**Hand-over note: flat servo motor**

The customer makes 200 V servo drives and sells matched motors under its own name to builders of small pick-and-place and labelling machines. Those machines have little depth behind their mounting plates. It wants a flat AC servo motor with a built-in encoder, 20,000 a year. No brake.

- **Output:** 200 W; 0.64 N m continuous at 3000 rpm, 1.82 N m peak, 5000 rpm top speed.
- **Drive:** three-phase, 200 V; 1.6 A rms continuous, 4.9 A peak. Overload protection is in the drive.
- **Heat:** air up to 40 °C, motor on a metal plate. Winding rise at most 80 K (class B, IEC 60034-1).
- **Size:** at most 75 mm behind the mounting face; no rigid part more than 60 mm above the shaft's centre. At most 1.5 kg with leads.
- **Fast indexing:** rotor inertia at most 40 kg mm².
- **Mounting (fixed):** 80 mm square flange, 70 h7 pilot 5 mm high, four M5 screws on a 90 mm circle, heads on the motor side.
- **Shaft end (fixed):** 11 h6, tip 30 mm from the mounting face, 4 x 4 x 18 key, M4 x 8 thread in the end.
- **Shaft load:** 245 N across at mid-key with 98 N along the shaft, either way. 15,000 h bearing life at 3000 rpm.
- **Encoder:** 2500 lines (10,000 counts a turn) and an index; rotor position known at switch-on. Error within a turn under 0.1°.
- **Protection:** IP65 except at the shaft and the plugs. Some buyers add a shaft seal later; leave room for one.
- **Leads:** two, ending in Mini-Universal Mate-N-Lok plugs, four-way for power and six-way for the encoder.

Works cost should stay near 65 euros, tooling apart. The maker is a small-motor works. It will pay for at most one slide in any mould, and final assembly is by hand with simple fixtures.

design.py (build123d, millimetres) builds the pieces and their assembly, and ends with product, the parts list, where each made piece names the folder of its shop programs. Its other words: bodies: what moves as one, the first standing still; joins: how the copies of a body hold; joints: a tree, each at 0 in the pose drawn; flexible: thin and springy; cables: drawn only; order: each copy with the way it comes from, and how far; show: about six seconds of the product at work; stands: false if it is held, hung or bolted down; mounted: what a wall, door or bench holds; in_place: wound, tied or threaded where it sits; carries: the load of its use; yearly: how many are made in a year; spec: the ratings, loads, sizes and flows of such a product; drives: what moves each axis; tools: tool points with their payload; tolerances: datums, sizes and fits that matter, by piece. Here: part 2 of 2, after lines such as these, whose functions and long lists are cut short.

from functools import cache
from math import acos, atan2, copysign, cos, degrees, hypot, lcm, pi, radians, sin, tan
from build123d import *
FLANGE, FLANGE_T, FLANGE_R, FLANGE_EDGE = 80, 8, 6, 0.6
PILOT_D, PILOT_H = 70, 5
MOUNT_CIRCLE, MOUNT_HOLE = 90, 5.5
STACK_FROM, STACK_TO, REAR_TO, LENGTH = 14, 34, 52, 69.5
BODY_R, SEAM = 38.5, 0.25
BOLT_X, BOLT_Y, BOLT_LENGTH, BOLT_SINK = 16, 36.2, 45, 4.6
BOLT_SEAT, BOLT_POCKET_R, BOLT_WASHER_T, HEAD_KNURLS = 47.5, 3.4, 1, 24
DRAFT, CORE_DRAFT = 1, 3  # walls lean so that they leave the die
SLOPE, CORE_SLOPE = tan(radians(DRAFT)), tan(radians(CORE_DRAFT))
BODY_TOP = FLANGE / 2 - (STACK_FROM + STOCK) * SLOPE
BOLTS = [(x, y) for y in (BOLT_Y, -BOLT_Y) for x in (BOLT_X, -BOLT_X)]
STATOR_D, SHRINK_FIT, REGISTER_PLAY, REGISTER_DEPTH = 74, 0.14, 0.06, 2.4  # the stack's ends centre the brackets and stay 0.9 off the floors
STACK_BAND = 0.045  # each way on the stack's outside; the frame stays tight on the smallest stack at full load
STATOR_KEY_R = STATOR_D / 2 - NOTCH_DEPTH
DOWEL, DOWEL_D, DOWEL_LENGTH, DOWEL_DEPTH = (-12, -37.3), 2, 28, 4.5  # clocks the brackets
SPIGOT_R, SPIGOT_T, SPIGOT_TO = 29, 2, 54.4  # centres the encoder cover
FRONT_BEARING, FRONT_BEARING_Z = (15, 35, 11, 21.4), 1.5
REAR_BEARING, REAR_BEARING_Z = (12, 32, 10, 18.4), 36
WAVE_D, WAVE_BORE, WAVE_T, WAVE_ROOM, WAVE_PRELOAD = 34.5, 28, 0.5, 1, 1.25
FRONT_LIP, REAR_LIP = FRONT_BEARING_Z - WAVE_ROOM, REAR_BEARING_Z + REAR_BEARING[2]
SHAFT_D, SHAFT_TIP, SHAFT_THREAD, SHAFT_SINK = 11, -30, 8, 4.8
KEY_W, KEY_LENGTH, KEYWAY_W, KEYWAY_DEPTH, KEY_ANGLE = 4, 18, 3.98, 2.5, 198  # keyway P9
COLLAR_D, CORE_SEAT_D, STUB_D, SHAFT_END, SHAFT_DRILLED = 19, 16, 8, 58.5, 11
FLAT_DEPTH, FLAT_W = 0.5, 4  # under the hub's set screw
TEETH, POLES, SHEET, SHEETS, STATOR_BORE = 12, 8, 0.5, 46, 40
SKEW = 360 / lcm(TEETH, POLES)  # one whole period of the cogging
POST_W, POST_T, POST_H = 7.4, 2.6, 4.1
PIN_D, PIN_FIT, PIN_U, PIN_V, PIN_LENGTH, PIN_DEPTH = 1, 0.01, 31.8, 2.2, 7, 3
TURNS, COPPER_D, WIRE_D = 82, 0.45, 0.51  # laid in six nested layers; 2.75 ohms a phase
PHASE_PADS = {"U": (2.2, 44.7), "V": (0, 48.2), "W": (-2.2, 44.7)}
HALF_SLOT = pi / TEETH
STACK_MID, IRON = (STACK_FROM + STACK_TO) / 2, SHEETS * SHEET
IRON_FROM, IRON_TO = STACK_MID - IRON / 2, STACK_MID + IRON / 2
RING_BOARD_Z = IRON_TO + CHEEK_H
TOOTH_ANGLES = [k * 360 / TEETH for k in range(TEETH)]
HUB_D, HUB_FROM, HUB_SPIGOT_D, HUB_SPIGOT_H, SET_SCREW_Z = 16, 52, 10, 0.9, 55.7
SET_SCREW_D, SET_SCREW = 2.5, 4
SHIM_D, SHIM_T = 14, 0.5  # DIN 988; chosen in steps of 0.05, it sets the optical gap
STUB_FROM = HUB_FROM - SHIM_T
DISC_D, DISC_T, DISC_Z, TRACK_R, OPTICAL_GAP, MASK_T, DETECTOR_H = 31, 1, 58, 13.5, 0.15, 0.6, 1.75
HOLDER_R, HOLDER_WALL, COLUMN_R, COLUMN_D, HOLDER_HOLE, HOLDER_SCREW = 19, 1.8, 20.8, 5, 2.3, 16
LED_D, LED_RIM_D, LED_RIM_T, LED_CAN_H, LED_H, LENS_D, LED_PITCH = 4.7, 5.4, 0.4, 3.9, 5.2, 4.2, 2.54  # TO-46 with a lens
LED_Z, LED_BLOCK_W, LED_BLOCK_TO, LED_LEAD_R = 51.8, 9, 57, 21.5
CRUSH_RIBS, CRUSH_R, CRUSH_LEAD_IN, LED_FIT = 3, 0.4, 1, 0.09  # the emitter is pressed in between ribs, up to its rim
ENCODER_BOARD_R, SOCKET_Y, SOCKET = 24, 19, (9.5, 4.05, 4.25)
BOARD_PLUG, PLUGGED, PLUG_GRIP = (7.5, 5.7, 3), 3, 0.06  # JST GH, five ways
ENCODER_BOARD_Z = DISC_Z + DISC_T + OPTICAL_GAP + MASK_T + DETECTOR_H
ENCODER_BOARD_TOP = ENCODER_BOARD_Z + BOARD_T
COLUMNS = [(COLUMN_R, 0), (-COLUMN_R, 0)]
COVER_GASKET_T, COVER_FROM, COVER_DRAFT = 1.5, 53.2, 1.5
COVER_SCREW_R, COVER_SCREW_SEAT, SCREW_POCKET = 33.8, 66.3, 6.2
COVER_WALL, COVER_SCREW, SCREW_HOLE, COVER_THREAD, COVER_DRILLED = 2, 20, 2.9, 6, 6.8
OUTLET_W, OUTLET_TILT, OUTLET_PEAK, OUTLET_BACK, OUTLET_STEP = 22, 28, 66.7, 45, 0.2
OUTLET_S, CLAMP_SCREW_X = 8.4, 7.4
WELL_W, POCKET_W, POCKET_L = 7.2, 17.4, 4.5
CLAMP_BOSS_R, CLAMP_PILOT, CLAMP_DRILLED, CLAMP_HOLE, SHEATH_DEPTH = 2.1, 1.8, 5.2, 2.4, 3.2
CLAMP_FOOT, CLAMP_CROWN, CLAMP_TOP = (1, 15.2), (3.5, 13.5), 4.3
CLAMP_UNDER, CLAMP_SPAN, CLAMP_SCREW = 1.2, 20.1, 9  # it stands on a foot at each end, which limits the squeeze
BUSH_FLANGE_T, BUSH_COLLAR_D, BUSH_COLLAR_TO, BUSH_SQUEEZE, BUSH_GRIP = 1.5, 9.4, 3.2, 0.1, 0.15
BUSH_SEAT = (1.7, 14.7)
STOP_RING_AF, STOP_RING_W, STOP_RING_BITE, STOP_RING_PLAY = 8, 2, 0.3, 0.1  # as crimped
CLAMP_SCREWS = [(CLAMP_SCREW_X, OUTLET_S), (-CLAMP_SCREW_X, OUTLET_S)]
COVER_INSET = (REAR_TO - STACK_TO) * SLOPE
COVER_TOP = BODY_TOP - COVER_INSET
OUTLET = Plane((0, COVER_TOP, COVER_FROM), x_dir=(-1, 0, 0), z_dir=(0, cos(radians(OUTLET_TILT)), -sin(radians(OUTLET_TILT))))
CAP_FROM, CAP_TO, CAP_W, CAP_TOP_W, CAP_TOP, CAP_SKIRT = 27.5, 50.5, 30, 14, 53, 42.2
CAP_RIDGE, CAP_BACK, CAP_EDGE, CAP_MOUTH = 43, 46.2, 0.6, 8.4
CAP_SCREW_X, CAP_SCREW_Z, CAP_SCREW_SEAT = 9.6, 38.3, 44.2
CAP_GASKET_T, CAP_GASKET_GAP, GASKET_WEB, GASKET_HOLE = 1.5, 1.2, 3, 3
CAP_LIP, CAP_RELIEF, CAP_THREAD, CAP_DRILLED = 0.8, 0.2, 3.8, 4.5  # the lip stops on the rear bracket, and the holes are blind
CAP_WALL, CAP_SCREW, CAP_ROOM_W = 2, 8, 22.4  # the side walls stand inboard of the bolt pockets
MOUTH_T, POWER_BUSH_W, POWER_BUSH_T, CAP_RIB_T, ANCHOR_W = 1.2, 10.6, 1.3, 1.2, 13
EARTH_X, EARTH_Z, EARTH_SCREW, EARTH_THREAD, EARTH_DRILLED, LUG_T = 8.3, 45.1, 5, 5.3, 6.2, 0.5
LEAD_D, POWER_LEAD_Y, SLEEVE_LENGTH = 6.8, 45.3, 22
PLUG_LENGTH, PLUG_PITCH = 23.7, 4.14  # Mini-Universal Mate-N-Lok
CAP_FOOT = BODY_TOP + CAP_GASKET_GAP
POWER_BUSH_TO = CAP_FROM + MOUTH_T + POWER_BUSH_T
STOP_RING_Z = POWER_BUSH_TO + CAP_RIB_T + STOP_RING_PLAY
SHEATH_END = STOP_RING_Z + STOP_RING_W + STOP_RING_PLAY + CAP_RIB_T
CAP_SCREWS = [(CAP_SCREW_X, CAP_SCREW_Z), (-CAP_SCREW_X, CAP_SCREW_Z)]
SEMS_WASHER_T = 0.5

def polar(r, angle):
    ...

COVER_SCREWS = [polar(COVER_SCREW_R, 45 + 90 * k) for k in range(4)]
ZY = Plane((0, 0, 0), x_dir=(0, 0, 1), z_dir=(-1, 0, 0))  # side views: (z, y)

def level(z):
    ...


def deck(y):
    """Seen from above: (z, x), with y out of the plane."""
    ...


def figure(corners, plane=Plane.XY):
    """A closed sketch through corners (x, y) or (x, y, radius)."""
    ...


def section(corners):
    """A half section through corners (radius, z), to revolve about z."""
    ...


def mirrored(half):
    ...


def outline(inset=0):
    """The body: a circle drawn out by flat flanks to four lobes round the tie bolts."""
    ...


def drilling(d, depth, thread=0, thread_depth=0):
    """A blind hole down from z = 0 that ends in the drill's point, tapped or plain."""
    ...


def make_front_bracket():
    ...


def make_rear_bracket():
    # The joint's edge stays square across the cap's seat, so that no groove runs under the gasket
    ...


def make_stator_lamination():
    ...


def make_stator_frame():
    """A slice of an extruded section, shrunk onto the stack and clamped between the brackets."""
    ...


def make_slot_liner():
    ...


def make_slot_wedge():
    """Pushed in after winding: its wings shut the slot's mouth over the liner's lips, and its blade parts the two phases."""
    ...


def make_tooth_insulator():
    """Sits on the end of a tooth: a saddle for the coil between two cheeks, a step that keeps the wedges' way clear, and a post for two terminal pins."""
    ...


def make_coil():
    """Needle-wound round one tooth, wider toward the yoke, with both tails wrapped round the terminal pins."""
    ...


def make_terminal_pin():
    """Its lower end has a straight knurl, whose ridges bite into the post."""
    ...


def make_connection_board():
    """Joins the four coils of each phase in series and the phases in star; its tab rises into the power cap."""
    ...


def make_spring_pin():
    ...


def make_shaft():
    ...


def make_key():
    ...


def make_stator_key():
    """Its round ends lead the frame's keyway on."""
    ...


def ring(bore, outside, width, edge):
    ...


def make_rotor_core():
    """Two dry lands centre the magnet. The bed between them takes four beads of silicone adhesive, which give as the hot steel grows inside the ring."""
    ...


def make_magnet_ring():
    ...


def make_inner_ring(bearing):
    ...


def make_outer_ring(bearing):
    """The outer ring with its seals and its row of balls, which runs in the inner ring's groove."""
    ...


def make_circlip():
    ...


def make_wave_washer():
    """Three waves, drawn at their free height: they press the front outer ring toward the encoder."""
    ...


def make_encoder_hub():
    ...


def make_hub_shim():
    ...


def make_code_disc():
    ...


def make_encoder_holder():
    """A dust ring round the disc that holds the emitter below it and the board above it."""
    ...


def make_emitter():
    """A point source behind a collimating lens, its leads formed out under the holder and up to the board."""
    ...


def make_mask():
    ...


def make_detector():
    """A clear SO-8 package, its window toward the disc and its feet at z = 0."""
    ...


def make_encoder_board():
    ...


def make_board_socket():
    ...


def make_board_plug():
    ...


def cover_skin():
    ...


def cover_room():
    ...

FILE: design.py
@cache
def outlet_well():
    """The stop ring's six-sided seat, the lead's way on between two ledges, and pockets that core out the screw bosses; all upright, for the mould's slide."""
    mouth, reach = deck(OUTLET_BACK + 2), OUTLET_BACK + 2 - COVER_TOP
    flat, top, seat = STOP_RING_AF / 2 + 1.5 * STOP_RING_PLAY, -BUSH_GRIP, -BUSH_GRIP - STOP_RING_W
    corner = flat / cos(radians(30))
    hexagon = [(x, OUTLET.from_local_coords((0, OUTLET_S + s, n)).Z) for x, s, n in ((corner / 2, -flat, top), (corner, 0, top), (corner, 0, seat), (corner / 2, flat, seat))]
    with BuildPart() as ledges:
        for side in (1, -1):
            ledge = [(WELL_W / 2, COVER_TOP - 5), (OUTLET_W, COVER_TOP - 5), (OUTLET_W, COVER_TOP + 5), (WELL_W / 2 + 10 * SLOPE, COVER_TOP + 5)]
            extrude(figure([(side * x, y) for x, y in ledge]), amount=LENGTH, dir=(0, 0, 1))
        split(bisect_by=OUTLET.offset(seat), keep=Keep.BOTTOM)
    with BuildPart() as way_in:
        extrude(figure([(z, x) for x, z in mirrored(hexagon)], mouth), amount=reach + 2 * COVER_WALL, dir=(0, -1, 0), taper=DRAFT)
        add(ledges.part, mode=Mode.SUBTRACT)
    with BuildPart() as boss:
        with BuildSketch(OUTLET.offset(5)):
            Rectangle(OUTLET_W, 2 * (OUTLET_S + CLAMP_BOSS_R))
        extrude(amount=-20)
    with BuildPart() as well:
        with BuildSketch(mouth):
            with Locations((hexagon[-1][1] - POCKET_L / 2, 0)):
                RectangleRounded(POCKET_L, POCKET_W, 0.6)
        extrude(amount=-reach, taper=DRAFT)
        add(boss.part, mode=Mode.SUBTRACT)
        add(way_in.part)
    return well.part


@cache
def cover_moulding():
    with BuildPart() as cover:
        add(cover_skin())
        add(cover_room(), mode=Mode.SUBTRACT)
        add(outlet_well(), mode=Mode.SUBTRACT)
        with BuildSketch(level(COVER_FROM)):
            with Locations(*COVER_SCREWS):
                Circle(SCREW_HOLE / 2 + 0.15)
        extrude(amount=COVER_SCREW_SEAT - COVER_FROM, taper=0.7, mode=Mode.SUBTRACT)
    return cover.part


def make_encoder_cover():
    with BuildPart() as cover:
        add(cover_moulding())
        with Locations(OUTLET), Locations(*CLAMP_SCREWS):
            add(drilling(CLAMP_PILOT, CLAMP_DRILLED), mode=Mode.SUBTRACT)
    return cover.part


COVER_GASKET_EDGE, COVER_GASKET_BORE = outline(COVER_INSET + 0.05), 2 * SPIGOT_R + 0.3


def make_cover_gasket():
    with BuildPart() as gasket:
        with BuildSketch():
            add(figure(COVER_GASKET_EDGE))
            Circle(COVER_GASKET_BORE / 2, mode=Mode.SUBTRACT)
            with Locations(*COVER_SCREWS):
                Circle(GASKET_HOLE / 2, mode=Mode.SUBTRACT)
        extrude(amount=COVER_GASKET_T)
    return gasket.part


@cache
def clamp_skin():
    """Drawn on the outlet's face: y is s, z is n."""
    with BuildPart() as skin:
        extrude(figure([(CLAMP_FOOT[0], 0), (CLAMP_FOOT[1], 0), (CLAMP_CROWN[1], CLAMP_TOP), (CLAMP_CROWN[0], CLAMP_TOP)], Plane.YZ), amount=OUTLET_W, both=True)
        extrude(figure(mirrored([(OUTLET_W / 2 - 0.1, 0), (OUTLET_W / 2 - 0.3, CLAMP_TOP)]), Plane.XZ), amount=OUTLET_W, both=True, mode=Mode.INTERSECT)
        fillet(skin.edges().filter_by_position(Axis.Z, 0.1, CLAMP_TOP + 0.1), 0.5)
    return skin.part


def make_cable_clamp():
    with BuildPart() as clamp:
        add(clamp_skin())
        extrude(figure(mirrored([(CLAMP_SPAN / 2, 0), (CLAMP_SPAN / 2 - 0.05, CLAMP_UNDER)]), Plane.XZ), amount=OUTLET_W, both=True, mode=Mode.SUBTRACT)
        with BuildSketch(level(CLAMP_UNDER)):
            with Locations((0, OUTLET_S)):
                Circle(BUSH_COLLAR_D / 2 - BUSH_SQUEEZE)
        extrude(amount=BUSH_COLLAR_TO - CLAMP_UNDER, taper=10, mode=Mode.SUBTRACT)
        with BuildSketch(level(CLAMP_UNDER)):
            with Locations((0, OUTLET_S)):
                Circle(LEAD_D / 2 + 0.25)
            with Locations(*CLAMP_SCREWS):
                Circle(CLAMP_HOLE / 2 + 0.1)
        extrude(amount=CLAMP_TOP - CLAMP_UNDER, taper=1.5, mode=Mode.SUBTRACT)
    return clamp.part


def make_encoder_bush():
    """A flat seal under the clamp, with a cone that the clamp squeezes onto the lead."""
    r, top = LEAD_D / 2 - BUSH_GRIP, BUSH_COLLAR_TO + (BUSH_FLANGE_T - CLAMP_UNDER) / 2
    cone = (top - BUSH_FLANGE_T) * tan(radians(10))
    with BuildPart() as bush:
        with BuildSketch():
            with Locations((0, sum(BUSH_SEAT) / 2 - OUTLET_S)):
                RectangleRounded(CLAMP_SPAN - 0.3, BUSH_SEAT[1] - BUSH_SEAT[0], 0.8)
            Circle(r, mode=Mode.SUBTRACT)
            with Locations((CLAMP_SCREW_X, 0), (-CLAMP_SCREW_X, 0)):
                Circle(CLAMP_HOLE / 2, mode=Mode.SUBTRACT)
        extrude(amount=BUSH_FLANGE_T)
        revolve(section([(r, BUSH_FLANGE_T), (BUSH_COLLAR_D / 2, BUSH_FLANGE_T), (BUSH_COLLAR_D / 2 - cone, top), (r, top)]), Axis.Z)
    return bush.part


# Power cap

def cap_body(wall):
    """The cap's hipped roof, or with a wall the room under it."""
    lean = tan(radians(COVER_DRAFT))
    side, back = atan2(CAP_TOP - CAP_SKIRT, (CAP_W - CAP_TOP_W) / 2), atan2(CAP_TOP - CAP_BACK, CAP_TO - CAP_RIDGE)
    top, skirt, eave = CAP_TOP - wall, CAP_SKIRT - wall * tan(pi / 4 - side / 2), CAP_BACK - wall * tan(pi / 4 - back / 2)
    with BuildPart() as body:
        extrude(figure(mirrored([(CAP_W / 2 - wall, BODY_TOP), (CAP_W / 2 - wall - (skirt - BODY_TOP) * lean, skirt), (CAP_TOP_W / 2 - wall * tan(side / 2), top)])), amount=LENGTH)
        extrude(figure([(CAP_FROM + wall, BODY_TOP), (CAP_TO - wall, BODY_TOP), (CAP_TO - wall - (eave - BODY_TOP) * lean, eave),
                        (CAP_RIDGE - wall * tan(back / 2), top), (CAP_FROM + wall + (top - BODY_TOP) * SLOPE, top)], ZY), amount=CAP_W, both=True, mode=Mode.INTERSECT)
        fillet(body.edges().filter_by_position(Axis.Y, BODY_TOP + 0.1, CAP_TOP + 1), CAP_EDGE)
    return body.part


def arch(width, z, foot=CAP_FOOT):
    """An upright opening round the power lead, open at the cap's foot."""
    r = width / 2
    with BuildSketch(level(z)) as sketch:
        with BuildLine():
            crown = RadiusArc((-r, POWER_LEAD_Y), (r, POWER_LEAD_Y), r)
            Polyline(crown @ 1, (r + 0.15, foot), (-r - 0.15, foot), crown @ 0)
        make_face()
    return sketch.sketch


@cache
def cap_skin():
    with BuildPart() as skin:
        add(cap_body(0))
        with BuildSketch(deck(CAP_SCREW_SEAT)):
            with Locations(*[(z, x * (1 + 3 / CAP_SCREW_X)) for x, z in CAP_SCREWS]):
                SlotCenterToCenter(6, SCREW_POCKET - 0.3, rotation=90)
        extrude(amount=CAP_TOP - CAP_SCREW_SEAT, taper=-DRAFT, mode=Mode.SUBTRACT)
    return skin.part


def cap_groove(profile, start, end):
    """A groove across the lead between two faces, drafted, with a lead-in at the cap's foot."""
    side = [(0, CAP_TOP - CAP_WALL), (0.1, CAP_FOOT + 1), (0.35, CAP_FOOT), (0.35, BODY_TOP)]
    with BuildPart() as groove:
        extrude(profile, amount=LENGTH, dir=(0, 0, 1))
        extrude(figure([*[(start - out, y) for out, y in side], *[(end + out, y) for out, y in reversed(side)]], ZY), amount=CAP_W, both=True, mode=Mode.INTERSECT)
    return groove.part


def make_power_cap():
    flat = STOP_RING_AF / 2 + STOP_RING_PLAY
    corner = flat / cos(radians(30))
    with BuildPart() as room:
        add(cap_body(CAP_WALL))
        extrude(figure(mirrored([(CAP_ROOM_W / 2, BODY_TOP), (CAP_ROOM_W / 2 - (CAP_TOP - BODY_TOP) * SLOPE, CAP_TOP)])), amount=LENGTH, mode=Mode.INTERSECT)
        # Screw bosses, and the block that anchors the lead
        with BuildSketch(deck(BODY_TOP)):
            with Locations(*[(z, x * (1 + 3 / CAP_SCREW_X)) for x, z in CAP_SCREWS]):
                SlotCenterToCenter(6, SCREW_POCKET + 2, rotation=90)
        extrude(amount=CAP_TOP - BODY_TOP, taper=-0.7, mode=Mode.SUBTRACT)
        anchor = mirrored([(ANCHOR_W / 2, CAP_FROM), (ANCHOR_W / 2, SHEATH_END - CAP_RIB_T), (CAP_W / 2, SHEATH_END - CAP_RIB_T), (CAP_W / 2, CAP_SCREW_Z - 1),
                           (ANCHOR_W / 2 - 0.5, CAP_SCREW_Z - 1), (ANCHOR_W / 2 - 0.5, SHEATH_END + 0.2)])
        extrude(figure([(z, x) for x, z in anchor], deck(CAP_TOP)), amount=CAP_TOP - BODY_TOP, dir=(0, -1, 0), taper=0.7, mode=Mode.SUBTRACT)
    with BuildPart() as cap:
        add(cap_skin())
        add(room.part, mode=Mode.SUBTRACT)
        # The gasket's recess, open behind, and the relief over the stator frame
        extrude(figure([(z, x) for x, z in mirrored([(CAP_W / 2 - CAP_LIP, CAP_FROM + CAP_LIP), (CAP_W / 2 - CAP_LIP, CAP_TO + 1)])], deck(BODY_TOP)), amount=CAP_GASKET_GAP, dir=(0, 1, 0), mode=Mode.SUBTRACT)
        extrude(figure([(CAP_FROM - 1, BODY_TOP), (STACK_TO + 1, BODY_TOP), (STACK_TO + SEAM, BODY_TOP + CAP_RELIEF), (CAP_FROM - 1, BODY_TOP + CAP_RELIEF)], ZY), amount=CAP_W, both=True, mode=Mode.SUBTRACT)
        # The mouth with its flared edge, the bush's groove, and two ribs with the stop ring's flats and faces between them
        extrude(arch(CAP_MOUTH, CAP_FROM, BODY_TOP), amount=MOUTH_T + 0.5, mode=Mode.SUBTRACT)
        loft([arch(CAP_MOUTH + 2 * CAP_EDGE, CAP_FROM, BODY_TOP), arch(CAP_MOUTH, CAP_FROM + CAP_EDGE, BODY_TOP)], mode=Mode.SUBTRACT)
        add(cap_groove(arch(POWER_BUSH_W - 2 * BUSH_SQUEEZE, 0), CAP_FROM + MOUTH_T, POWER_BUSH_TO), mode=Mode.SUBTRACT)
        extrude(arch(LEAD_D + 0.1, POWER_BUSH_TO - 0.5), amount=SHEATH_END - POWER_BUSH_TO + 1, mode=Mode.SUBTRACT)
        flats = [(flat + 0.5, CAP_FOOT), (flat + 0.05, CAP_FOOT + 1), (flat, POWER_LEAD_Y + corner / 2), (0.3, POWER_LEAD_Y + corner - 0.15)]
        add(cap_groove(figure(mirrored(flats)), STOP_RING_Z - STOP_RING_PLAY / 2, STOP_RING_Z + STOP_RING_W + STOP_RING_PLAY / 2), mode=Mode.SUBTRACT)
        with BuildSketch(deck(CAP_FOOT)):
            with Locations(*[(z, x) for x, z in CAP_SCREWS]):
                Circle(SCREW_HOLE / 2 + 0.1)
        extrude(amount=CAP_SCREW_SEAT - CAP_FOOT, taper=1.5, mode=Mode.SUBTRACT)
    return cap.part


def make_power_bush():
    """Fills the cap's mouth round the lead; its flange is squeezed in the groove behind the mouth."""
    with BuildPart() as bush:
        extrude(arch(CAP_MOUTH + 2 * BUSH_SQUEEZE, CAP_FROM + 0.4), amount=MOUTH_T)
        extrude(arch(POWER_BUSH_W, CAP_FROM + MOUTH_T), amount=POWER_BUSH_T)
        with Locations((0, POWER_LEAD_Y, POWER_BUSH_TO)):
            Hole(LEAD_D / 2 - BUSH_GRIP)
    return bush.part


GASKET_X = CAP_W / 2 - CAP_LIP - 0.1
CAP_GASKET_EDGE = mirrored([(GASKET_X, CAP_FROM + CAP_LIP + 0.1, 0.6), (GASKET_X, CAP_TO, 0.6)])
GASKET_EYE = GASKET_HOLE / 2 + GASKET_WEB
CAP_GASKET_WINDOW = mirrored([(CAP_SCREW_X - GASKET_EYE, STACK_TO - 0.5, 1), (CAP_SCREW_X - GASKET_EYE, CAP_SCREW_Z + GASKET_EYE, 4),
                              (GASKET_X - GASKET_WEB, CAP_SCREW_Z + GASKET_EYE, 1.8), (GASKET_X - GASKET_WEB, CAP_TO - GASKET_WEB, 2)])


def make_cap_gasket():
    """Drawn flat: y is the distance from the mounting face."""
    with BuildPart() as gasket:
        with BuildSketch():
            add(figure(CAP_GASKET_EDGE))
            add(figure(CAP_GASKET_WINDOW), mode=Mode.SUBTRACT)
            with Locations(*CAP_SCREWS):
                Circle(GASKET_HOLE / 2, mode=Mode.SUBTRACT)
        extrude(amount=CAP_GASKET_T)
    return gasket.part


def make_earth_lug():
    with BuildPart() as lug:
        with BuildSketch():
            Circle(2.3)
            with Locations((0, -3)):
                Rectangle(2, 3)
            Circle(1.35, mode=Mode.SUBTRACT)
        extrude(amount=LUG_T)
        with BuildSketch(Plane.XZ.offset(3.2)):
            with Locations((0, 1.2)):
                Circle(1.2)
        extrude(amount=3.6)
    return lug.part


# Leads and standard parts

def make_sleeve():
    """Heat-shrink tube over the end of the sheath, drawn down onto the cores."""
    r, step = LEAD_D / 2, SLEEVE_LENGTH * 0.62
    with BuildPart() as sleeve:
        revolve(section([(r, 0), (r + 0.5, 0), (r + 0.5, step + 0.5, 2), (2.6, step + 3, 2), (2.5, SLEEVE_LENGTH), (2, SLEEVE_LENGTH), (2.1, step + 2.7), (r, step + 0.2)]), Axis.Z)
    return sleeve.part


def make_stop_ring():
    """Crimped six-sided into the sheath and seated in the outlet, so that no pull, push or twist reaches the cores."""
    with BuildPart() as stop:
        with BuildSketch() as hexagon:
            RegularPolygon(STOP_RING_AF / 2, 6, major_radius=False)
            fillet(hexagon.vertices(), 0.6)
            Circle(LEAD_D / 2 - STOP_RING_BITE, mode=Mode.SUBTRACT)
        extrude(amount=STOP_RING_W)
    return stop.part


def make_plug(columns):
    """A Mini-Universal Mate-N-Lok plug with two rows of contacts; the wires enter at z = 0."""
    body = PLUG_LENGTH - 9
    with BuildPart() as plug:
        with BuildSketch():
            RectangleRounded(columns * PLUG_PITCH + 1.5, 2 * PLUG_PITCH + 1.5, 0.5)
        extrude(amount=body)
        with BuildSketch(level(body)):
            with GridLocations(PLUG_PITCH, PLUG_PITCH, columns, 2):
                RectangleRounded(3.4, 3.4, 0.8)
        extrude(amount=PLUG_LENGTH - body)
        for plane in (level(PLUG_LENGTH).reverse(), Plane.XY):
            with BuildSketch(plane):
                with GridLocations(PLUG_PITCH, PLUG_PITCH, columns, 2):
                    Circle(1.1)
            extrude(amount=6, mode=Mode.SUBTRACT)
        y = PLUG_PITCH + 0.7
        latch = [(y, 8), (y + 1.6, 8), (y + 1.6, 3), (y + 2.8, 3), (y + 2.8, 20), (y + 0.8, 18.5), (y + 1.6, 17.5), (y + 1.6, 11), (y, 11)]
        extrude(figure(latch, Plane.YZ), amount=1.7, both=True)
    return plug.part


def make_cross_screw(d, length, head_d, head_h, washer_d=0):
    """A pan head screw with a cross recess, with or without a captive washer; it bears on z = 0."""
    under = SEMS_WASHER_T if washer_d else 0
    top, tip = under + head_h, under - length
    washer = [(washer_d / 2, 0), (washer_d / 2, under)] if washer_d else []
    with BuildPart() as screw:
        revolve(section([(0, tip), (d * 0.38, tip), (d / 2, tip + d * 0.12), (d / 2, 0), *washer, (head_d / 2, under), (head_d / 2, top, head_h * 0.55), (0, top)]), Axis.Z)
        for plane in (Plane.XZ, Plane.YZ):
            extrude(figure(mirrored([(0.3, top - head_h * 0.7), (head_d * 0.3, top)]), plane), amount=d * 0.11, both=True, mode=Mode.SUBTRACT)
    return screw.part


def make_tie_bolt():
    with BuildPart() as bolt:
        revolve(section([(0, -BOLT_LENGTH), (1.15, -BOLT_LENGTH), (1.5, 0.35 - BOLT_LENGTH), (1.5, 0), (2.75, 0), (2.75, 2.7), (2.5, 3), (0, 3)]), Axis.Z)
        with BuildSketch(level(3)):
            RegularPolygon(1.25, 6, major_radius=False)
        extrude(amount=-1.65, mode=Mode.SUBTRACT)
        with BuildSketch(level(0.4)):
            with PolarLocations(2.85, HEAD_KNURLS, 180 / HEAD_KNURLS):
                RegularPolygon(0.25, 4)
        extrude(amount=3, mode=Mode.SUBTRACT)
    return bolt.part


def make_spring_washer():
    return ring(3.1, 5.6, BOLT_WASHER_T, 0.1)


def make_set_screw():
    with BuildPart() as screw:
        revolve(section([(0, -SET_SCREW), (0.95, -SET_SCREW), (SET_SCREW_D / 2, 0.3 - SET_SCREW), (SET_SCREW_D / 2, 0), (0, 0)]), Axis.Z)
        with BuildSketch():
            RegularPolygon(0.65, 6, major_radius=False)
        extrude(amount=-1.2, mode=Mode.SUBTRACT)
    return screw.part


MOTOR = Location(Plane((0, 0, FLANGE / 2), x_dir=(0, 1, 0), z_dir=(1, 0, 0)))
ROTOR = MOTOR * Rot(0, 0, KEY_ANGLE)
CLAMP = MOTOR * Location(OUTLET)
UPRIGHT = Rot(-90, 0, 0)


def aimed(start, toward):
    way = (Vector(toward) - Vector(start)).normalized()
    return Location(Plane(start, x_dir=Vector(0, 0, 1).cross(way), z_dir=way))


POWER_WAY = [(14, -1.5, 86.3), (1, -3.5, 87.7), (-12, -6.5, 88.3), (-25, -9.5, 88), (-37.5, -12, 86.7), (-49, -12, 84), (-59.5, -8, 79), (-66.5, 0.5, 72), (-67.5, 11, 63.5), (-60, 20.5, 54.5), (-50, 27, 48)]
ENCODER_WAY = [(47.5, -2, 96.5), (38.5, -3.5, 98.2), (29.5, -6, 97.2), (20.5, -9.5, 94), (1.5, -16.5, 87), (-14.5, -21, 81), (-31, -23, 76), (-49, -20, 71.5), (-61, -13, 68), (-69.5, -1, 62), (-71, 12, 55), (-67, 24, 48)]
POWER_SLEEVE = aimed((-42, 31.5, 44), (-23, 40, 34.5))
ENCODER_SLEEVE = aimed((-61, 33, 42), (-42, 46, 33))
POWER_PLUG = aimed((-2, 52, 17), (17, 60, 5))
ENCODER_PLUG = aimed((-31, 66, 15), (-12, 74, 4.3))

if __name__ == "__main__":
    stator_lamination, slot_liner, slot_wedge = make_stator_lamination(), make_slot_liner(), make_slot_wedge()
    tooth_insulator, coil, terminal_pin = make_tooth_insulator(), make_coil(), make_terminal_pin()
    tie_bolt, spring_washer, sleeve, stop_ring = make_tie_bolt(), make_spring_washer(), make_sleeve(), make_stop_ring()
    cover_screw = make_cross_screw(2.5, COVER_SCREW, 4.5, 1.7, washer_d=5.5)
    cap_screw = make_cross_screw(2.5, CAP_SCREW, 4.5, 1.7, washer_d=5.5)
    board_screw = make_cross_screw(2, HOLDER_SCREW, 4, 1.6)
    clamp_screw = make_cross_screw(2.2, CLAMP_SCREW, 4.2, 1.8)
    teeth = [MOTOR * Rot(0, 0, angle) for angle in TOOTH_ANGLES]
    assembly = Compound(children=[
        MOTOR * make_front_bracket(),  # Front bracket-1
        MOTOR * make_rear_bracket(),  # Rear bracket-1
        MOTOR * make_stator_frame(),  # Stator frame-1
        *[MOTOR * Pos(0, 0, IRON_FROM + k * SHEET) * stator_lamination for k in range(SHEETS)],  # Stator lamination
        MOTOR * Rot(0, 0, -90) * Pos(STATOR_KEY_R, 0, STACK_MID) * make_stator_key(),  # Stator key-1
        MOTOR * Pos(*DOWEL, STACK_MID) * make_spring_pin(),  # Spring pin-1
        *[tooth * Rot(0, 0, degrees(HALF_SLOT)) * Pos(0, 0, STACK_MID) * slot_liner for tooth in teeth],  # Slot liner
        *[tooth * end * tooth_insulator for end in (Pos(0, 0, IRON_TO), Pos(0, 0, IRON_FROM) * Rot(180, 0, 0)) for tooth in teeth],  # Tooth insulator
        *[tooth * Pos(0, 0, STACK_MID) * coil for tooth in teeth],  # Coil
        *[tooth * Rot(0, 0, degrees(HALF_SLOT)) * Pos(0, 0, STACK_MID) * slot_wedge for tooth in teeth],  # Slot wedge
        *[tooth * Pos(PIN_U, v, IRON_TO + POST_H - PIN_DEPTH) * terminal_pin for tooth in teeth for v in (-PIN_V, PIN_V)],  # Terminal pin
        MOTOR * Pos(0, 0, RING_BOARD_Z) * make_connection_board(),  # Connection board-1
        *[MOTOR * Pos(x, y, BOLT_SEAT) * spring_washer for x, y in BOLTS],  # Spring washer
        *[MOTOR * Pos(x, y, BOLT_SEAT + BOLT_WASHER_T) * tie_bolt for x, y in BOLTS],  # Tie bolt
        ROTOR * make_shaft(),  # Shaft-1
        ROTOR * Pos(SHAFT_D / 2 - KEYWAY_DEPTH, 0, SHAFT_TIP) * make_key(),  # Key-1

        ROTOR * Pos(0, 0, STACK_FROM) * make_rotor_core(),  # Rotor core-1
        ROTOR * Pos(0, 0, STACK_FROM) * make_magnet_ring(),  # Magnet ring-1
        ROTOR * Pos(0, 0, FRONT_BEARING_Z) * make_inner_ring(FRONT_BEARING),  # Front bearing inner ring-1
        MOTOR * Pos(0, 0, FRONT_BEARING_Z) * make_outer_ring(FRONT_BEARING),  # Front bearing outer ring-1
        ROTOR * Pos(0, 0, REAR_BEARING_Z) * make_inner_ring(REAR_BEARING),  # Rear bearing inner ring-1
        MOTOR * Pos(0, 0, REAR_BEARING_Z) * make_outer_ring(REAR_BEARING),  # Rear bearing outer ring-1
        ROTOR * Pos(0, 0, REAR_LIP) * make_circlip(),  # Circlip-1
        MOTOR * Pos(0, 0, FRONT_LIP - WAVE_PRELOAD / 2) * make_wave_washer(),  # Wave washer-1
        ROTOR * Pos(0, 0, STUB_FROM) * make_hub_shim(),  # Hub shim-1
        ROTOR * make_encoder_hub(),  # Encoder hub-1
        ROTOR * Pos(STUB_D / 2 - FLAT_DEPTH + SET_SCREW, 0, SET_SCREW_Z) * Rot(0, 90, 0) * make_set_screw(),  # Set screw-1
        ROTOR * Pos(0, 0, DISC_Z) * make_code_disc(),  # Code disc-1
        MOTOR * make_encoder_holder(),  # Encoder holder-1
        MOTOR * Pos(0, -TRACK_R, LED_Z) * make_emitter(),  # Emitter-1
        MOTOR * Pos(0, -TRACK_R, ENCODER_BOARD_Z - DETECTOR_H - MASK_T) * make_mask(),  # Mask-1
        MOTOR * Pos(0, -TRACK_R, ENCODER_BOARD_Z) * make_detector(),  # Detector-1
        MOTOR * Pos(0, 0, ENCODER_BOARD_Z) * make_encoder_board(),  # Encoder board-1
        MOTOR * Pos(0, SOCKET_Y, ENCODER_BOARD_TOP) * make_board_socket(),  # Board socket-1
        MOTOR * Pos(0, SOCKET_Y + SOCKET[1] / 2 - PLUGGED, ENCODER_BOARD_TOP + SOCKET[2] / 2) * make_board_plug(),  # Board plug-1
        *[MOTOR * Pos(x, y, ENCODER_BOARD_TOP) * board_screw for x, y in COLUMNS],  # Board screw
        MOTOR * Pos(0, 0, (REAR_TO + COVER_FROM - COVER_GASKET_T) / 2) * make_cover_gasket(),  # Cover gasket-1
        MOTOR * make_encoder_cover(),  # Encoder cover-1
        *[MOTOR * Pos(x, y, COVER_SCREW_SEAT) * cover_screw for x, y in COVER_SCREWS],  # Cover screw
        CLAMP * Pos(0, OUTLET_S, (CLAMP_UNDER - BUSH_FLANGE_T) / 2) * make_encoder_bush(),  # Encoder bush-1
        CLAMP * make_cable_clamp(),  # Cable clamp-1
        *[CLAMP * Pos(x, s, CLAMP_TOP) * clamp_screw for x, s in CLAMP_SCREWS],  # Clamp screw
        MOTOR * Pos(0, (BODY_TOP + CAP_FOOT + CAP_GASKET_T) / 2, 0) * Rot(90, 0, 0) * make_cap_gasket(),  # Cap gasket-1
        MOTOR * Location(deck(BODY_TOP)) * Pos(EARTH_Z, EARTH_X, 0) * make_earth_lug(),  # Earth lug-1
        MOTOR * Pos(EARTH_X, BODY_TOP + LUG_T, EARTH_Z) * UPRIGHT * make_cross_screw(2.5, EARTH_SCREW, 4.5, 1.7, washer_d=4.6),  # Earth screw-1
        MOTOR * make_power_bush(),  # Power bush-1
        MOTOR * make_power_cap(),  # Power cap-1
        *[MOTOR * Pos(x, CAP_SCREW_SEAT, z) * UPRIGHT * cap_screw for x, z in CAP_SCREWS],  # Cap screw
        *[place * stop_ring for place in (MOTOR * Pos(0, POWER_LEAD_Y, STOP_RING_Z) * Rot(0, 0, 30), CLAMP * Pos(0, OUTLET_S, -STOP_RING_W - BUSH_GRIP))],  # Stop ring
        *[place * sleeve for place in (POWER_SLEEVE, ENCODER_SLEEVE)],  # Sleeve
        POWER_PLUG * make_plug(2),  # Power plug-1
        ENCODER_PLUG * make_plug(3),  # Encoder plug-1
    ])


def copies(name, count, first=1):
    return [f"{name}-{k}" for k in range(first, first + count)]


def at(place, *point):
    return (place * Pos(*point)).position


def way(place, *direction):
    return (at(place, *direction) - place.position).normalized()


def cable(d, finish, points, start, end):
    """A cable on the frame through points, leaving along start and arriving along end."""
    points = [Vector(p) for p in points]
    ways = [start, *[((c - b) / (c - b).length ** 2 + (b - a) / (b - a).length ** 2).normalized() for a, b, c in zip(points, points[1:], points[2:])], end]
    return {"d": d, "finish": finish, "through": [["frame", [round(v, 2) for v in p], [round(v, 3) for v in w]] for p, w in zip(points, ways)]}


def tails(d, colours, sleeve, plug, columns):
    """The cores between a sleeve and their cavities in a plug."""
    cavities = [((k - (columns - 1) / 2) * PLUG_PITCH, y * PLUG_PITCH / 2) for y in (1, -1) for k in range(columns)]
    return [cable(d, colour, [at(sleeve, x * 0.3, y * 0.4, SLEEVE_LENGTH * 0.6), at(sleeve, x * 0.3, y * 0.4, SLEEVE_LENGTH), at(plug, x, y, 0), at(plug, x, y, 6)], way(sleeve, 0, 0, 1), way(plug, 0, 0, 1))
            for colour, (x, y) in zip(colours, cavities)]


def service_loop():
    """The encoder's cores, in a round bundle that makes one loop under the outlet, so that the cover lifts off before they are unplugged."""
    line = [at(CLAMP, 0, OUTLET_S, -SHEATH_DEPTH), *[at(MOTOR, *point) for point in SERVICE_LOOP], at(MOTOR, 0, *PLUG_BACK)]
    cores = []
    for k in range(len(ENCODER_COLOURS)):
        side, points, (u, v) = way(MOTOR, 1, 0, 0), [], polar(SIGNAL_D * 0.9, k * 360 / len(ENCODER_COLOURS))
        for before, here, after in zip([line[0], *line], line, line[1:]):
            along = (after - before).normalized()
            side = (side - along * side.dot(along)).normalized()
            points.append(here + side * u + along.cross(side) * v)
        cores.append(points)
    cores.sort(key=lambda points: -points[-1].Y - points[-1].Z / 2)
    return [cable(SIGNAL_D, colour, [*points, at(MOTOR, (2 - k) * SIGNAL_PITCH, *PLUG_BACK)], way(CLAMP, 0, 0, -1), [0, 0, -1])
            for k, (colour, points) in enumerate(zip(ENCODER_COLOURS, cores))]


def sems(length, finish="blackened steel"):
    return {"bought": f"JIS B 1188 pan head screw M2.5x{length}, cross recess, with captive spring washer", "material": "steel", "finish": finish,
            "threads": [{"male": True, "d": 2.5, "pitch": 0.45, "from": [0, 0, 0], "to": [0, 0, SEMS_WASHER_T - length]}]}


IVORY, BLACK, PLASTIC, IRON_GRADE = "#e4e0d6 paint", "#23272d plastic", "PBT-GF30 V0", "electrical steel M400-50A"
REARWARD, FORWARD, UP, DOWN = [1, 0, 0], [-1, 0, 0], [0, 0, 1], [0, 0, -1]
STACK, PROUD = copies("Stator lamination", SHEETS), round((STACK_FROM - IRON_FROM) / SHEET)
LINERS, WEDGES, COILS, PINS = copies("Slot liner", TEETH), copies("Slot wedge", TEETH), copies("Coil", TEETH), copies("Terminal pin", 2 * TEETH)
REAR_INSULATORS, FRONT_INSULATORS = copies("Tooth insulator", TEETH), copies("Tooth insulator", TEETH, TEETH + 1)
OUT_OF_OUTLET = list(way(CLAMP, 0, 0, 1))
POWER_COLOURS = ["yellow green plastic", "blue plastic", "white plastic", "red plastic"]  # the plug's ways 4 to 1: earth, W, V, U
ENCODER_COLOURS = ["white plastic", "light grey plastic", "light blue plastic", "violet plastic", "black plastic"]  # 5 V, 0 V, PS, /PS, shield
CORE_D, SIGNAL_D, SIGNAL_PITCH = 1.3, 0.9, 1.25
SERVICE_LOOP = [(2, 36, 64.3), (7.5, 32, 65), (12, 29.5, 61), (7.5, 30.5, 56.6), (0, 31, 56.3), (-7.5, 31, 56.6), (-12, 29.8, 61), (-8, 31, 65.2), (-2.5, 29.5, 65)]
PLUG_BACK = (SOCKET_Y + SOCKET[1] / 2 - PLUGGED + BOARD_PLUG[1], ENCODER_BOARD_TOP + SOCKET[2] / 2)

product = {
    "name": "Flat AC servo motor, 200 W, 80 mm flange",
    "yearly": 20000,
    "pieces": {
        "Front bracket": {"folder": "front_bracket", "material": "aluminium A380", "finish": IVORY},
        "Rear bracket": {"folder": "rear_bracket", "material": "aluminium A380", "finish": IVORY},
        "Stator frame": {"folder": "stator_frame", "material": "aluminium 6063-T6", "finish": IVORY},
        "Stator lamination": {"folder": "stator_lamination", "material": IRON_GRADE, "finish": "steel"},
        "Stator key": {"bought": "DIN 6885 A parallel key 2x2x16", "material": "steel C45", "finish": "steel"},
        "Spring pin": {"bought": "ISO 8752 spring pin 2x28", "material": "spring steel", "finish": "blackened steel"},
        "Slot liner": {"folder": "slot_liner", "material": "PET", "finish": "white plastic"},
        "Tooth insulator": {"folder": "tooth_insulator", "material": PLASTIC, "finish": "black plastic"},
        "Coil": {"bought": f"enamelled copper winding wire {COPPER_D} mm, grade 2, class B, {TURNS} turns, 230 V 1.6 A", "material": "copper", "finish": "copper", "grams": 9},  # only the wire is bought; it is needle-wound in place and drawn as one solid
        "Slot wedge": {"folder": "slot_wedge", "material": PLASTIC, "finish": "ivory plastic"},
        "Terminal pin": {"bought": "knurled terminal pin 1 x 7, tinned brass", "material": "brass", "finish": "tin"},
        "Connection board": {"folder": "connection_board", "material": "FR4", "finish": "green plastic"},
        "Spring washer": {"bought": "DIN 7980 spring washer 3", "material": "spring steel", "finish": "blackened steel"},
        "Tie bolt": {"bought": f"ISO4762 M3x{BOLT_LENGTH}", "finish": "blackened steel"},
        "Shaft": {"folder": "shaft", "material": "steel C45", "finish": "steel"},
        "Key": {"bought": "DIN 6885 B parallel key 4x4x18", "material": "steel C45", "finish": "steel"},
        "Rotor core": {"folder": "rotor_core", "material": "free-cutting steel 11SMnPb30", "finish": "steel"},
        "Magnet ring": {"bought": f"NdFeB ring magnet 39 x 33 x 20, N38SH, {POLES} poles radial, skewed {SKEW:.0f} deg", "material": "NdFeB", "finish": "nickel", "grams": 51},
        # Both bearings are greased and sealed; the balls are drawn as one ring
        "Front bearing inner ring": {"bought": "BEARING 6202"},
        "Front bearing outer ring": {"bought": "BEARING 6202"},
        "Rear bearing inner ring": {"bought": "BEARING 6201"},
        "Rear bearing outer ring": {"bought": "BEARING 6201"},
        "Circlip": {"bought": "DIN 471 circlip 12x1", "material": "spring steel", "finish": "blackened steel", "flexible": True},
        "Wave washer": {"bought": "wave spring washer 34.5 x 28 x 0.5, 2.25 high, 115 N at 1.25 high, for a 35 mm bearing", "material": "spring steel", "finish": "blackened steel", "flexible": True},
        "Hub shim": {"bought": f"DIN 988 shim ring {STUB_D}x{SHIM_D}x{SHIM_T}", "material": "steel", "finish": "steel"},
        "Encoder hub": {"folder": "encoder_hub", "material": "aluminium 6061-T6", "finish": "aluminium"},
        "Set screw": {"bought": f"ISO4026 M{SET_SCREW_D}x{SET_SCREW}", "finish": "blackened steel"},
        "Code disc": {"bought": f"chrome-on-glass code disc 31 x 1, 2500 lines, index, and U, V and W commutation tracks for {POLES} poles", "material": "glass", "finish": "clear", "grams": 1.7},
        "Encoder holder": {"folder": "encoder_holder", "material": PLASTIC, "finish": "black plastic"},
        "Emitter": {"bought": "point-source infrared LED for encoders, TO-46 with collimating lens, 4.2 mm beam parallel within 1.5 deg, 850 nm, 20 mA, formed leads", "material": "glass", "finish": "nickel", "grams": 0.4},
        "Mask": {"bought": "chrome-on-glass reticle for 2500 lines, index and three commutation tracks", "material": "glass", "finish": "clear", "grams": 0.03},
        "Detector": {"bought": "photodiode array with A, B, Z, U, V and W outputs, 3.3 V, clear SO-8", "material": "epoxy", "finish": "black plastic", "grams": 0.1},
        "Encoder board": {"folder": "encoder_board", "material": "FR4", "finish": "green plastic"},
        "Board socket": {"bought": "JST SM05B-GHS-TB socket, 5 ways", "material": "PA6", "finish": "ivory plastic", "grams": 0.3},
        "Board plug": {"bought": "JST GHR-05V-S keyed plug, 5 ways", "material": "PBT", "finish": "white plastic", "grams": 0.2},
        "Board screw": {"bought": f"ISO7045 M2x{HOLDER_SCREW}"},
        "Cover gasket": {"folder": "cover_gasket", "material": "rubber NBR", "finish": "#d5d8dc rubber"},
        "Encoder cover": {"folder": "encoder_cover", "material": PLASTIC, "finish": BLACK},
        "Cover screw": sems(COVER_SCREW),
        "Encoder bush": {"folder": "encoder_bush", "material": "rubber NBR", "finish": "black rubber"},
        "Cable clamp": {"folder": "cable_clamp", "material": PLASTIC, "finish": BLACK},
        "Clamp screw": {"bought": f"thread-forming pan head screw for plastics 2.2x{CLAMP_SCREW}, cross recess", "material": "steel", "finish": "blackened steel",
                        "threads": [{"male": True, "d": 2.2, "pitch": -1, "from": [0, 0, 0], "to": [0, 0, -CLAMP_SCREW]}]},
        "Cap gasket": {"folder": "cap_gasket", "material": "rubber NBR", "finish": "black rubber"},
        "Earth lug": {"bought": "crimp ring terminal M2.5 for 0.5 mm2", "material": "copper", "finish": "tin", "grams": 0.2},
        "Earth screw": sems(EARTH_SCREW, "zinc steel"),
        "Power bush": {"folder": "power_bush", "material": "rubber NBR", "finish": "grey rubber"},
        "Power cap": {"folder": "power_cap", "material": PLASTIC, "finish": "#e6e4de plastic"},
        "Cap screw": sems(CAP_SCREW),
        "Stop ring": {"bought": "brass crimp ring 2 wide for 6.8 mm cable, crimped to a hexagon of 8", "material": "brass", "finish": "brass"},
        "Sleeve": {"bought": "heat-shrink sleeve 9.5 x 22", "material": "polyolefin", "finish": "black rubber", "grams": 0.3},
        "Power plug": {"bought": "Mini-Universal Mate-N-Lok plug 172167-1, 4 ways, 600 V 9 A", "material": "PA6", "finish": "#e3dbae plastic", "grams": 2.5},
        "Encoder plug": {"bought": "Mini-Universal Mate-N-Lok plug 172168-1, 6 ways", "material": "PA6", "finish": "#e3dbae plastic", "grams": 3.3},
    },
    "bodies": {"frame": [], "rotor": ["Shaft-1", "Key-1", "Rotor core-1", "Magnet ring-1", "Front bearing inner ring-1", "Rear bearing inner ring-1", "Circlip-1", "Hub shim-1", "Encoder hub-1", "Set screw-1", "Code disc-1"]},
    "joins": [
        *[[a, b, "glue"] for a, b in zip(STACK, STACK[1:])],  # bonding varnish on the strip, cured under pressure
        *[[sheet, "Stator frame-1", "press"] for sheet in STACK[PROUD + 1:-PROUD - 1]],  # shrunk on hot
        ["Spring pin-1", "Stator frame-1", "press"],
        *[[liner, STACK[len(STACK) // 2], "glue"] for liner in LINERS],  # impregnating varnish, here and in the next four lines
        *[[wedge, liner, "glue"] for wedge, liner in zip(WEDGES, LINERS)],
        *[[insulator, STACK[-1], "glue"] for insulator in REAR_INSULATORS],
        *[[insulator, STACK[0], "glue"] for insulator in FRONT_INSULATORS],
        *[[coil, insulator, "glue"] for coil, insulator in zip(COILS, REAR_INSULATORS)],
        *[[pin, REAR_INSULATORS[k // 2], "press"] for k, pin in enumerate(PINS)],
        *[[pin, COILS[k // 2], "solder"] for k, pin in enumerate(PINS)],
        *[[pin, "Connection board-1", "solder"] for pin in PINS],
        ["Key-1", "Shaft-1", "press"], ["Rotor core-1", "Shaft-1", "press"], ["Magnet ring-1", "Rotor core-1", "glue"],
        ["Front bearing inner ring-1", "Shaft-1", "press"], ["Rear bearing inner ring-1", "Shaft-1", "press"], ["Circlip-1", "Shaft-1", "snap"],
        ["Rear bearing outer ring-1", "Rear bracket-1", "glue"], ["Code disc-1", "Encoder hub-1", "glue"],
        ["Emitter-1", "Encoder holder-1", "press"], ["Emitter-1", "Encoder board-1", "solder"], ["Detector-1", "Encoder board-1", "solder"], ["Mask-1", "Detector-1", "glue"],
        ["Board socket-1", "Encoder board-1", "solder"],
        ["Board plug-1", "Board socket-1", "press"],  # its contacts grip and its own latch locks it
        # Liquid sealant closes both faces of the stator frame, and thread locker holds the set screw and the board screws; neither is drawn
    ],
    "joints": [{"name": "shaft", "type": "hinge", "on": "frame", "moves": "rotor", "at": list(MOTOR.position), "axis": REARWARD}],
    # 0.467 N m/A: 1.6 A rated and 4.9 A peak; 5000 rpm at most
    "drives": [{"joint": "shaft", "by": ["Coil-1", "Magnet ring-1"], "rated": 0.64, "peak": 1.82, "speed": 30000, "brake": False}],
    "tools": [{"on": "Shaft-1", "at": list(at(MOTOR, 0, 0, SHAFT_TIP + KEY_LENGTH / 2)), "payload_kg": 25}],  # the rating is 245 N across the shaft, as from a belt
    # Power: the separate drive's inverter, 3 x 200 V, 1.6 A rated and 4.9 A peak -> power plug (9 A) -> power lead, 4 x 0.5 mm2 ->
    #   U, V and W on the connection board's tab -> four coils a phase -> star point. Earth -> its own lug and screw on the rear bracket.
    # Encoder: the drive's 5 V, 0.1 A -> encoder plug -> encoder lead -> board socket -> 3.3 V regulator -> emitter (13 mA),
    #   detector, counter and line driver; the position goes back past a suppressor on the pair PS, /PS, inside the shield, and with it the
    #   commutation tracks U, V and W, which tell the drive where the poles are from the moment that it is switched on.
    # There is no brake and no fan; fuses, overload cut-out, dynamic braking and the stop circuit are in the drive.
    "cables": [
        cable(LEAD_D, "black rubber", [at(MOTOR, 0, POWER_LEAD_Y, SHEATH_END), at(MOTOR, 0, POWER_LEAD_Y, CAP_FROM + 1), at(MOTOR, 0, POWER_LEAD_Y, CAP_FROM), *POWER_WAY, POWER_SLEEVE.position, at(POWER_SLEEVE, 0, 0, SLEEVE_LENGTH * 0.6)],
              FORWARD, way(POWER_SLEEVE, 0, 0, 1)),
        *[cable(CORE_D, colour, [at(MOTOR, x, POWER_LEAD_Y + y, SHEATH_END), at(MOTOR, *PHASE_PADS[phase], RING_BOARD_Z)], REARWARD, REARWARD)
          for phase, colour, x, y in zip("WVU", POWER_COLOURS[1:], (-1.1, 1.1, 1.1), (-1.1, 1.3, -1.1))],
        cable(CORE_D, POWER_COLOURS[0], [at(MOTOR, -1.4, POWER_LEAD_Y + 1.1, SHEATH_END), at(MOTOR, -3.3, 46.1, 38.5), at(MOTOR, -4.8, 44.4, 42.2), at(MOTOR, -2.9, 42, 45), at(MOTOR, EARTH_X - 6.8, BODY_TOP + 1.2, EARTH_Z)],
              REARWARD, [0, 1, 0]),
        *tails(CORE_D, POWER_COLOURS, POWER_SLEEVE, POWER_PLUG, 2),
        cable(LEAD_D, "black rubber", [at(CLAMP, 0, OUTLET_S, -SHEATH_DEPTH), at(CLAMP, 0, OUTLET_S, BUSH_COLLAR_TO - 1), at(CLAMP, 0, OUTLET_S, BUSH_COLLAR_TO), *ENCODER_WAY, ENCODER_SLEEVE.position, at(ENCODER_SLEEVE, 0, 0, SLEEVE_LENGTH * 0.6)],
              OUT_OF_OUTLET, way(ENCODER_SLEEVE, 0, 0, 1)),
        *service_loop(),
        *tails(SIGNAL_D, ENCODER_COLOURS, ENCODER_SLEEVE, ENCODER_PLUG, 3),
    ],
    "order": [
        {"group": "stator", "steps": [
            {"put": STACK[:1]},
            *[{"put": [sheet], "from": REARWARD, "travel": 5} for sheet in STACK[1:]],  # stacked to 23 within 0.25, with a sheet more or less if need be
            {"put": ["Stator key-1"], "from": DOWN, "travel": 5},  # laid in the notch
            {"put": ["Stator frame-1"], "from": REARWARD, "travel": 35},  # at 160 C, led by the key, down to the fixture's stop 1.5 above the stack's foot
            {"put": ["Spring pin-1"], "from": REARWARD, "travel": 45},
            {"put": LINERS, "from": REARWARD, "travel": 25},
            {"put": REAR_INSULATORS, "from": REARWARD, "travel": 30},
            {"put": FRONT_INSULATORS, "from": FORWARD, "travel": 15},
            {"put": PINS, "from": REARWARD, "travel": 40},
            {"put": COILS, "in_place": "wound"},
            {"put": WEDGES, "from": FORWARD, "travel": 35},
            {"put": ["Connection board-1"], "from": REARWARD, "travel": 55}]},
        {"group": "rotor", "steps": [
            {"put": ["Shaft-1"]},
            {"put": ["Rotor core-1"], "from": REARWARD, "travel": 45},
            {"put": ["Magnet ring-1"], "from": REARWARD, "travel": 65},
            {"put": ["Front bearing inner ring-1", "Front bearing outer ring-1"], "from": FORWARD, "travel": 45},
            {"put": ["Rear bearing inner ring-1", "Rear bearing outer ring-1"], "from": REARWARD, "travel": 70},
            {"put": ["Circlip-1"], "from": REARWARD, "travel": 75}]},
        {"group": "holder", "steps": [
            {"put": ["Encoder holder-1"]},
            {"put": ["Emitter-1"], "from": FORWARD, "travel": 20}]},
        {"group": "board", "steps": [
            {"put": ["Encoder board-1"]},
            {"put": ["Board socket-1"], "from": REARWARD, "travel": 5},
            {"put": ["Detector-1"], "from": FORWARD, "travel": 5},
            {"put": ["Mask-1"], "from": FORWARD, "travel": 5}]},
        {"put": ["Front bracket-1"]},
        {"put": ["Wave washer-1"], "from": REARWARD, "travel": 15},
        {"put": ["@rotor"], "from": REARWARD, "travel": 75},
        {"put": ["@stator"], "from": REARWARD, "travel": 190},
        {"put": ["Rear bracket-1"], "from": REARWARD, "travel": 265},
        {"put": copies("Spring washer", 4), "from": REARWARD, "travel": 280},
        {"put": copies("Tie bolt", 4), "from": REARWARD, "travel": 330},
        {"put": ["Cap gasket-1"], "from": UP, "travel": 15},
        {"put": ["Earth lug-1"], "from": UP, "travel": 20},
        {"put": ["Earth screw-1"], "from": UP, "travel": 30},
        # A jig holds the ring at its place; the cores, stripped long, slide through the tab's holes and are soldered and trimmed behind it
        {"put": ["Stop ring-1"], "from": UP, "travel": 25},
        {"put": ["Power bush-1"], "from": UP, "travel": 25},
        {"put": ["Power cap-1"], "from": UP, "travel": 45},
        {"put": copies("Cap screw", 2), "from": UP, "travel": 65},
        # The heights of the shaft's shoulder, of hub and disc, and of the mask on its holder are measured, and choose the shim
        {"put": ["Hub shim-1"], "from": REARWARD, "travel": 285},
        {"put": ["Encoder hub-1"], "from": REARWARD, "travel": 290},
        {"put": ["Set screw-1"], "from": list(way(ROTOR, 1, 0, 0)), "travel": 45},
        {"put": ["@holder"], "from": REARWARD, "travel": 300},
        # Phasing: direct current from U to V and W holds the rotor on a pole while the disc is turned on its wet glue until its index lies over the emitter.
        # Centring: the shaft is then turned under a microscope, the disc is nudged until its track runs true within 0.005, and ultraviolet light sets the glue.
        {"put": ["Code disc-1"], "from": REARWARD, "travel": 320},
        # The board is shifted on its pegs for the strongest A and B, then screwed down, and a feeler through the holder's slot proves the gap.
        # The shaft is turned by hand past the index. Direct current from U to V and W then holds the rotor on a pole, and the angle read there is stored in the counter.
        {"put": ["@board"], "from": REARWARD, "travel": 345},
        {"put": copies("Board screw", 2), "from": REARWARD, "travel": 370},
        {"put": ["Board plug-1"], "from": UP, "travel": 10},
        {"put": ["Cover gasket-1"], "from": REARWARD, "travel": 385},
        {"put": ["Encoder cover-1"], "from": REARWARD, "travel": 405},
        {"put": copies("Cover screw", 4), "from": REARWARD, "travel": 435},
        {"put": ["Stop ring-2"], "from": OUT_OF_OUTLET, "travel": 6},
        {"put": ["Encoder bush-1"], "from": OUT_OF_OUTLET, "travel": 10},
        {"put": ["Cable clamp-1"], "from": OUT_OF_OUTLET, "travel": 20},
        {"put": copies("Clamp screw", 2), "from": OUT_OF_OUTLET, "travel": 35},
        {"put": ["Key-1"], "from": list(way(ROTOR, 1, 0, 0)), "travel": 8},
        # Bushes, rings, clamp, lug, sleeves and plugs go onto the leads beforehand, as two harnesses
        {"put": copies("Sleeve", 2), "from": UP, "travel": 10},
        {"put": ["Power plug-1", "Encoder plug-1"], "from": UP, "travel": 5},
    ],
    "show": [{"move": {"shaft": 90}, "seconds": 0.7}, {"move": {"shaft": 180}, "seconds": 0.7}, {"move": {"shaft": -180}, "seconds": 1.4}, {"move": {"shaft": 1080}, "seconds": 3.2, "steady": True}],
    "carries": [{"on": ["Shaft-1"], "newtons": 245}],
    # The stack's outside carries the shrunk-on frame and centres both brackets; the holder's bore carries the ribs that grip the emitter
    "tolerances": {"Stator lamination": {"features": [{"at": [STATOR_D / 2, 0, SHEET / 2], "size": [-STACK_BAND, STACK_BAND]}]},
                   "Front bracket": {"features": [{"at": [PILOT_D / 2, 0, -PILOT_H / 2], "size": "h7"}]},  # the pilot
                   "Shaft": {"features": [{"at": [-SHAFT_D / 2, 0, SHAFT_TIP + KEY_LENGTH / 2], "size": "h6"}]},  # the output end
                   "Encoder holder": {"features": [{"at": [0, -TRACK_R, LED_Z + LED_H / 2], "size": [-LED_FIT / 2, LED_FIT / 2]}]}},
    "mounted": ["Front bracket-1"],
    "stands": False,
    "spec": {
        "grams": 1360,
        "volts": 200, "watts": 200,  # three phases from the drive, never from the mains, and the output at the shaft
        "ip": 65,  # except at the shaft, whose optional seal is not fitted, and at the plugs
        "mates": [["Front bracket-1", f"PCD {MOUNT_CIRCLE}"], ["Shaft-1", "M4"]],
        "loads": [{"on": "Shaft-1", "newtons": 245, "way": [0, 0, -1], "at": list(at(MOTOR, 0, 0, SHAFT_TIP + KEY_LENGTH / 2))},
                  {"on": "Shaft-1", "newtons": 98, "way": REARWARD, "at": list(at(MOTOR, 0, 0, SHAFT_TIP))},
                  {"on": "Shaft-1", "newtons": 98, "way": FORWARD, "at": list(at(MOTOR, 0, 0, SHAFT_TIP))},
                  {"joint": "shaft", "newton_metres": 1.82}],
    },
}
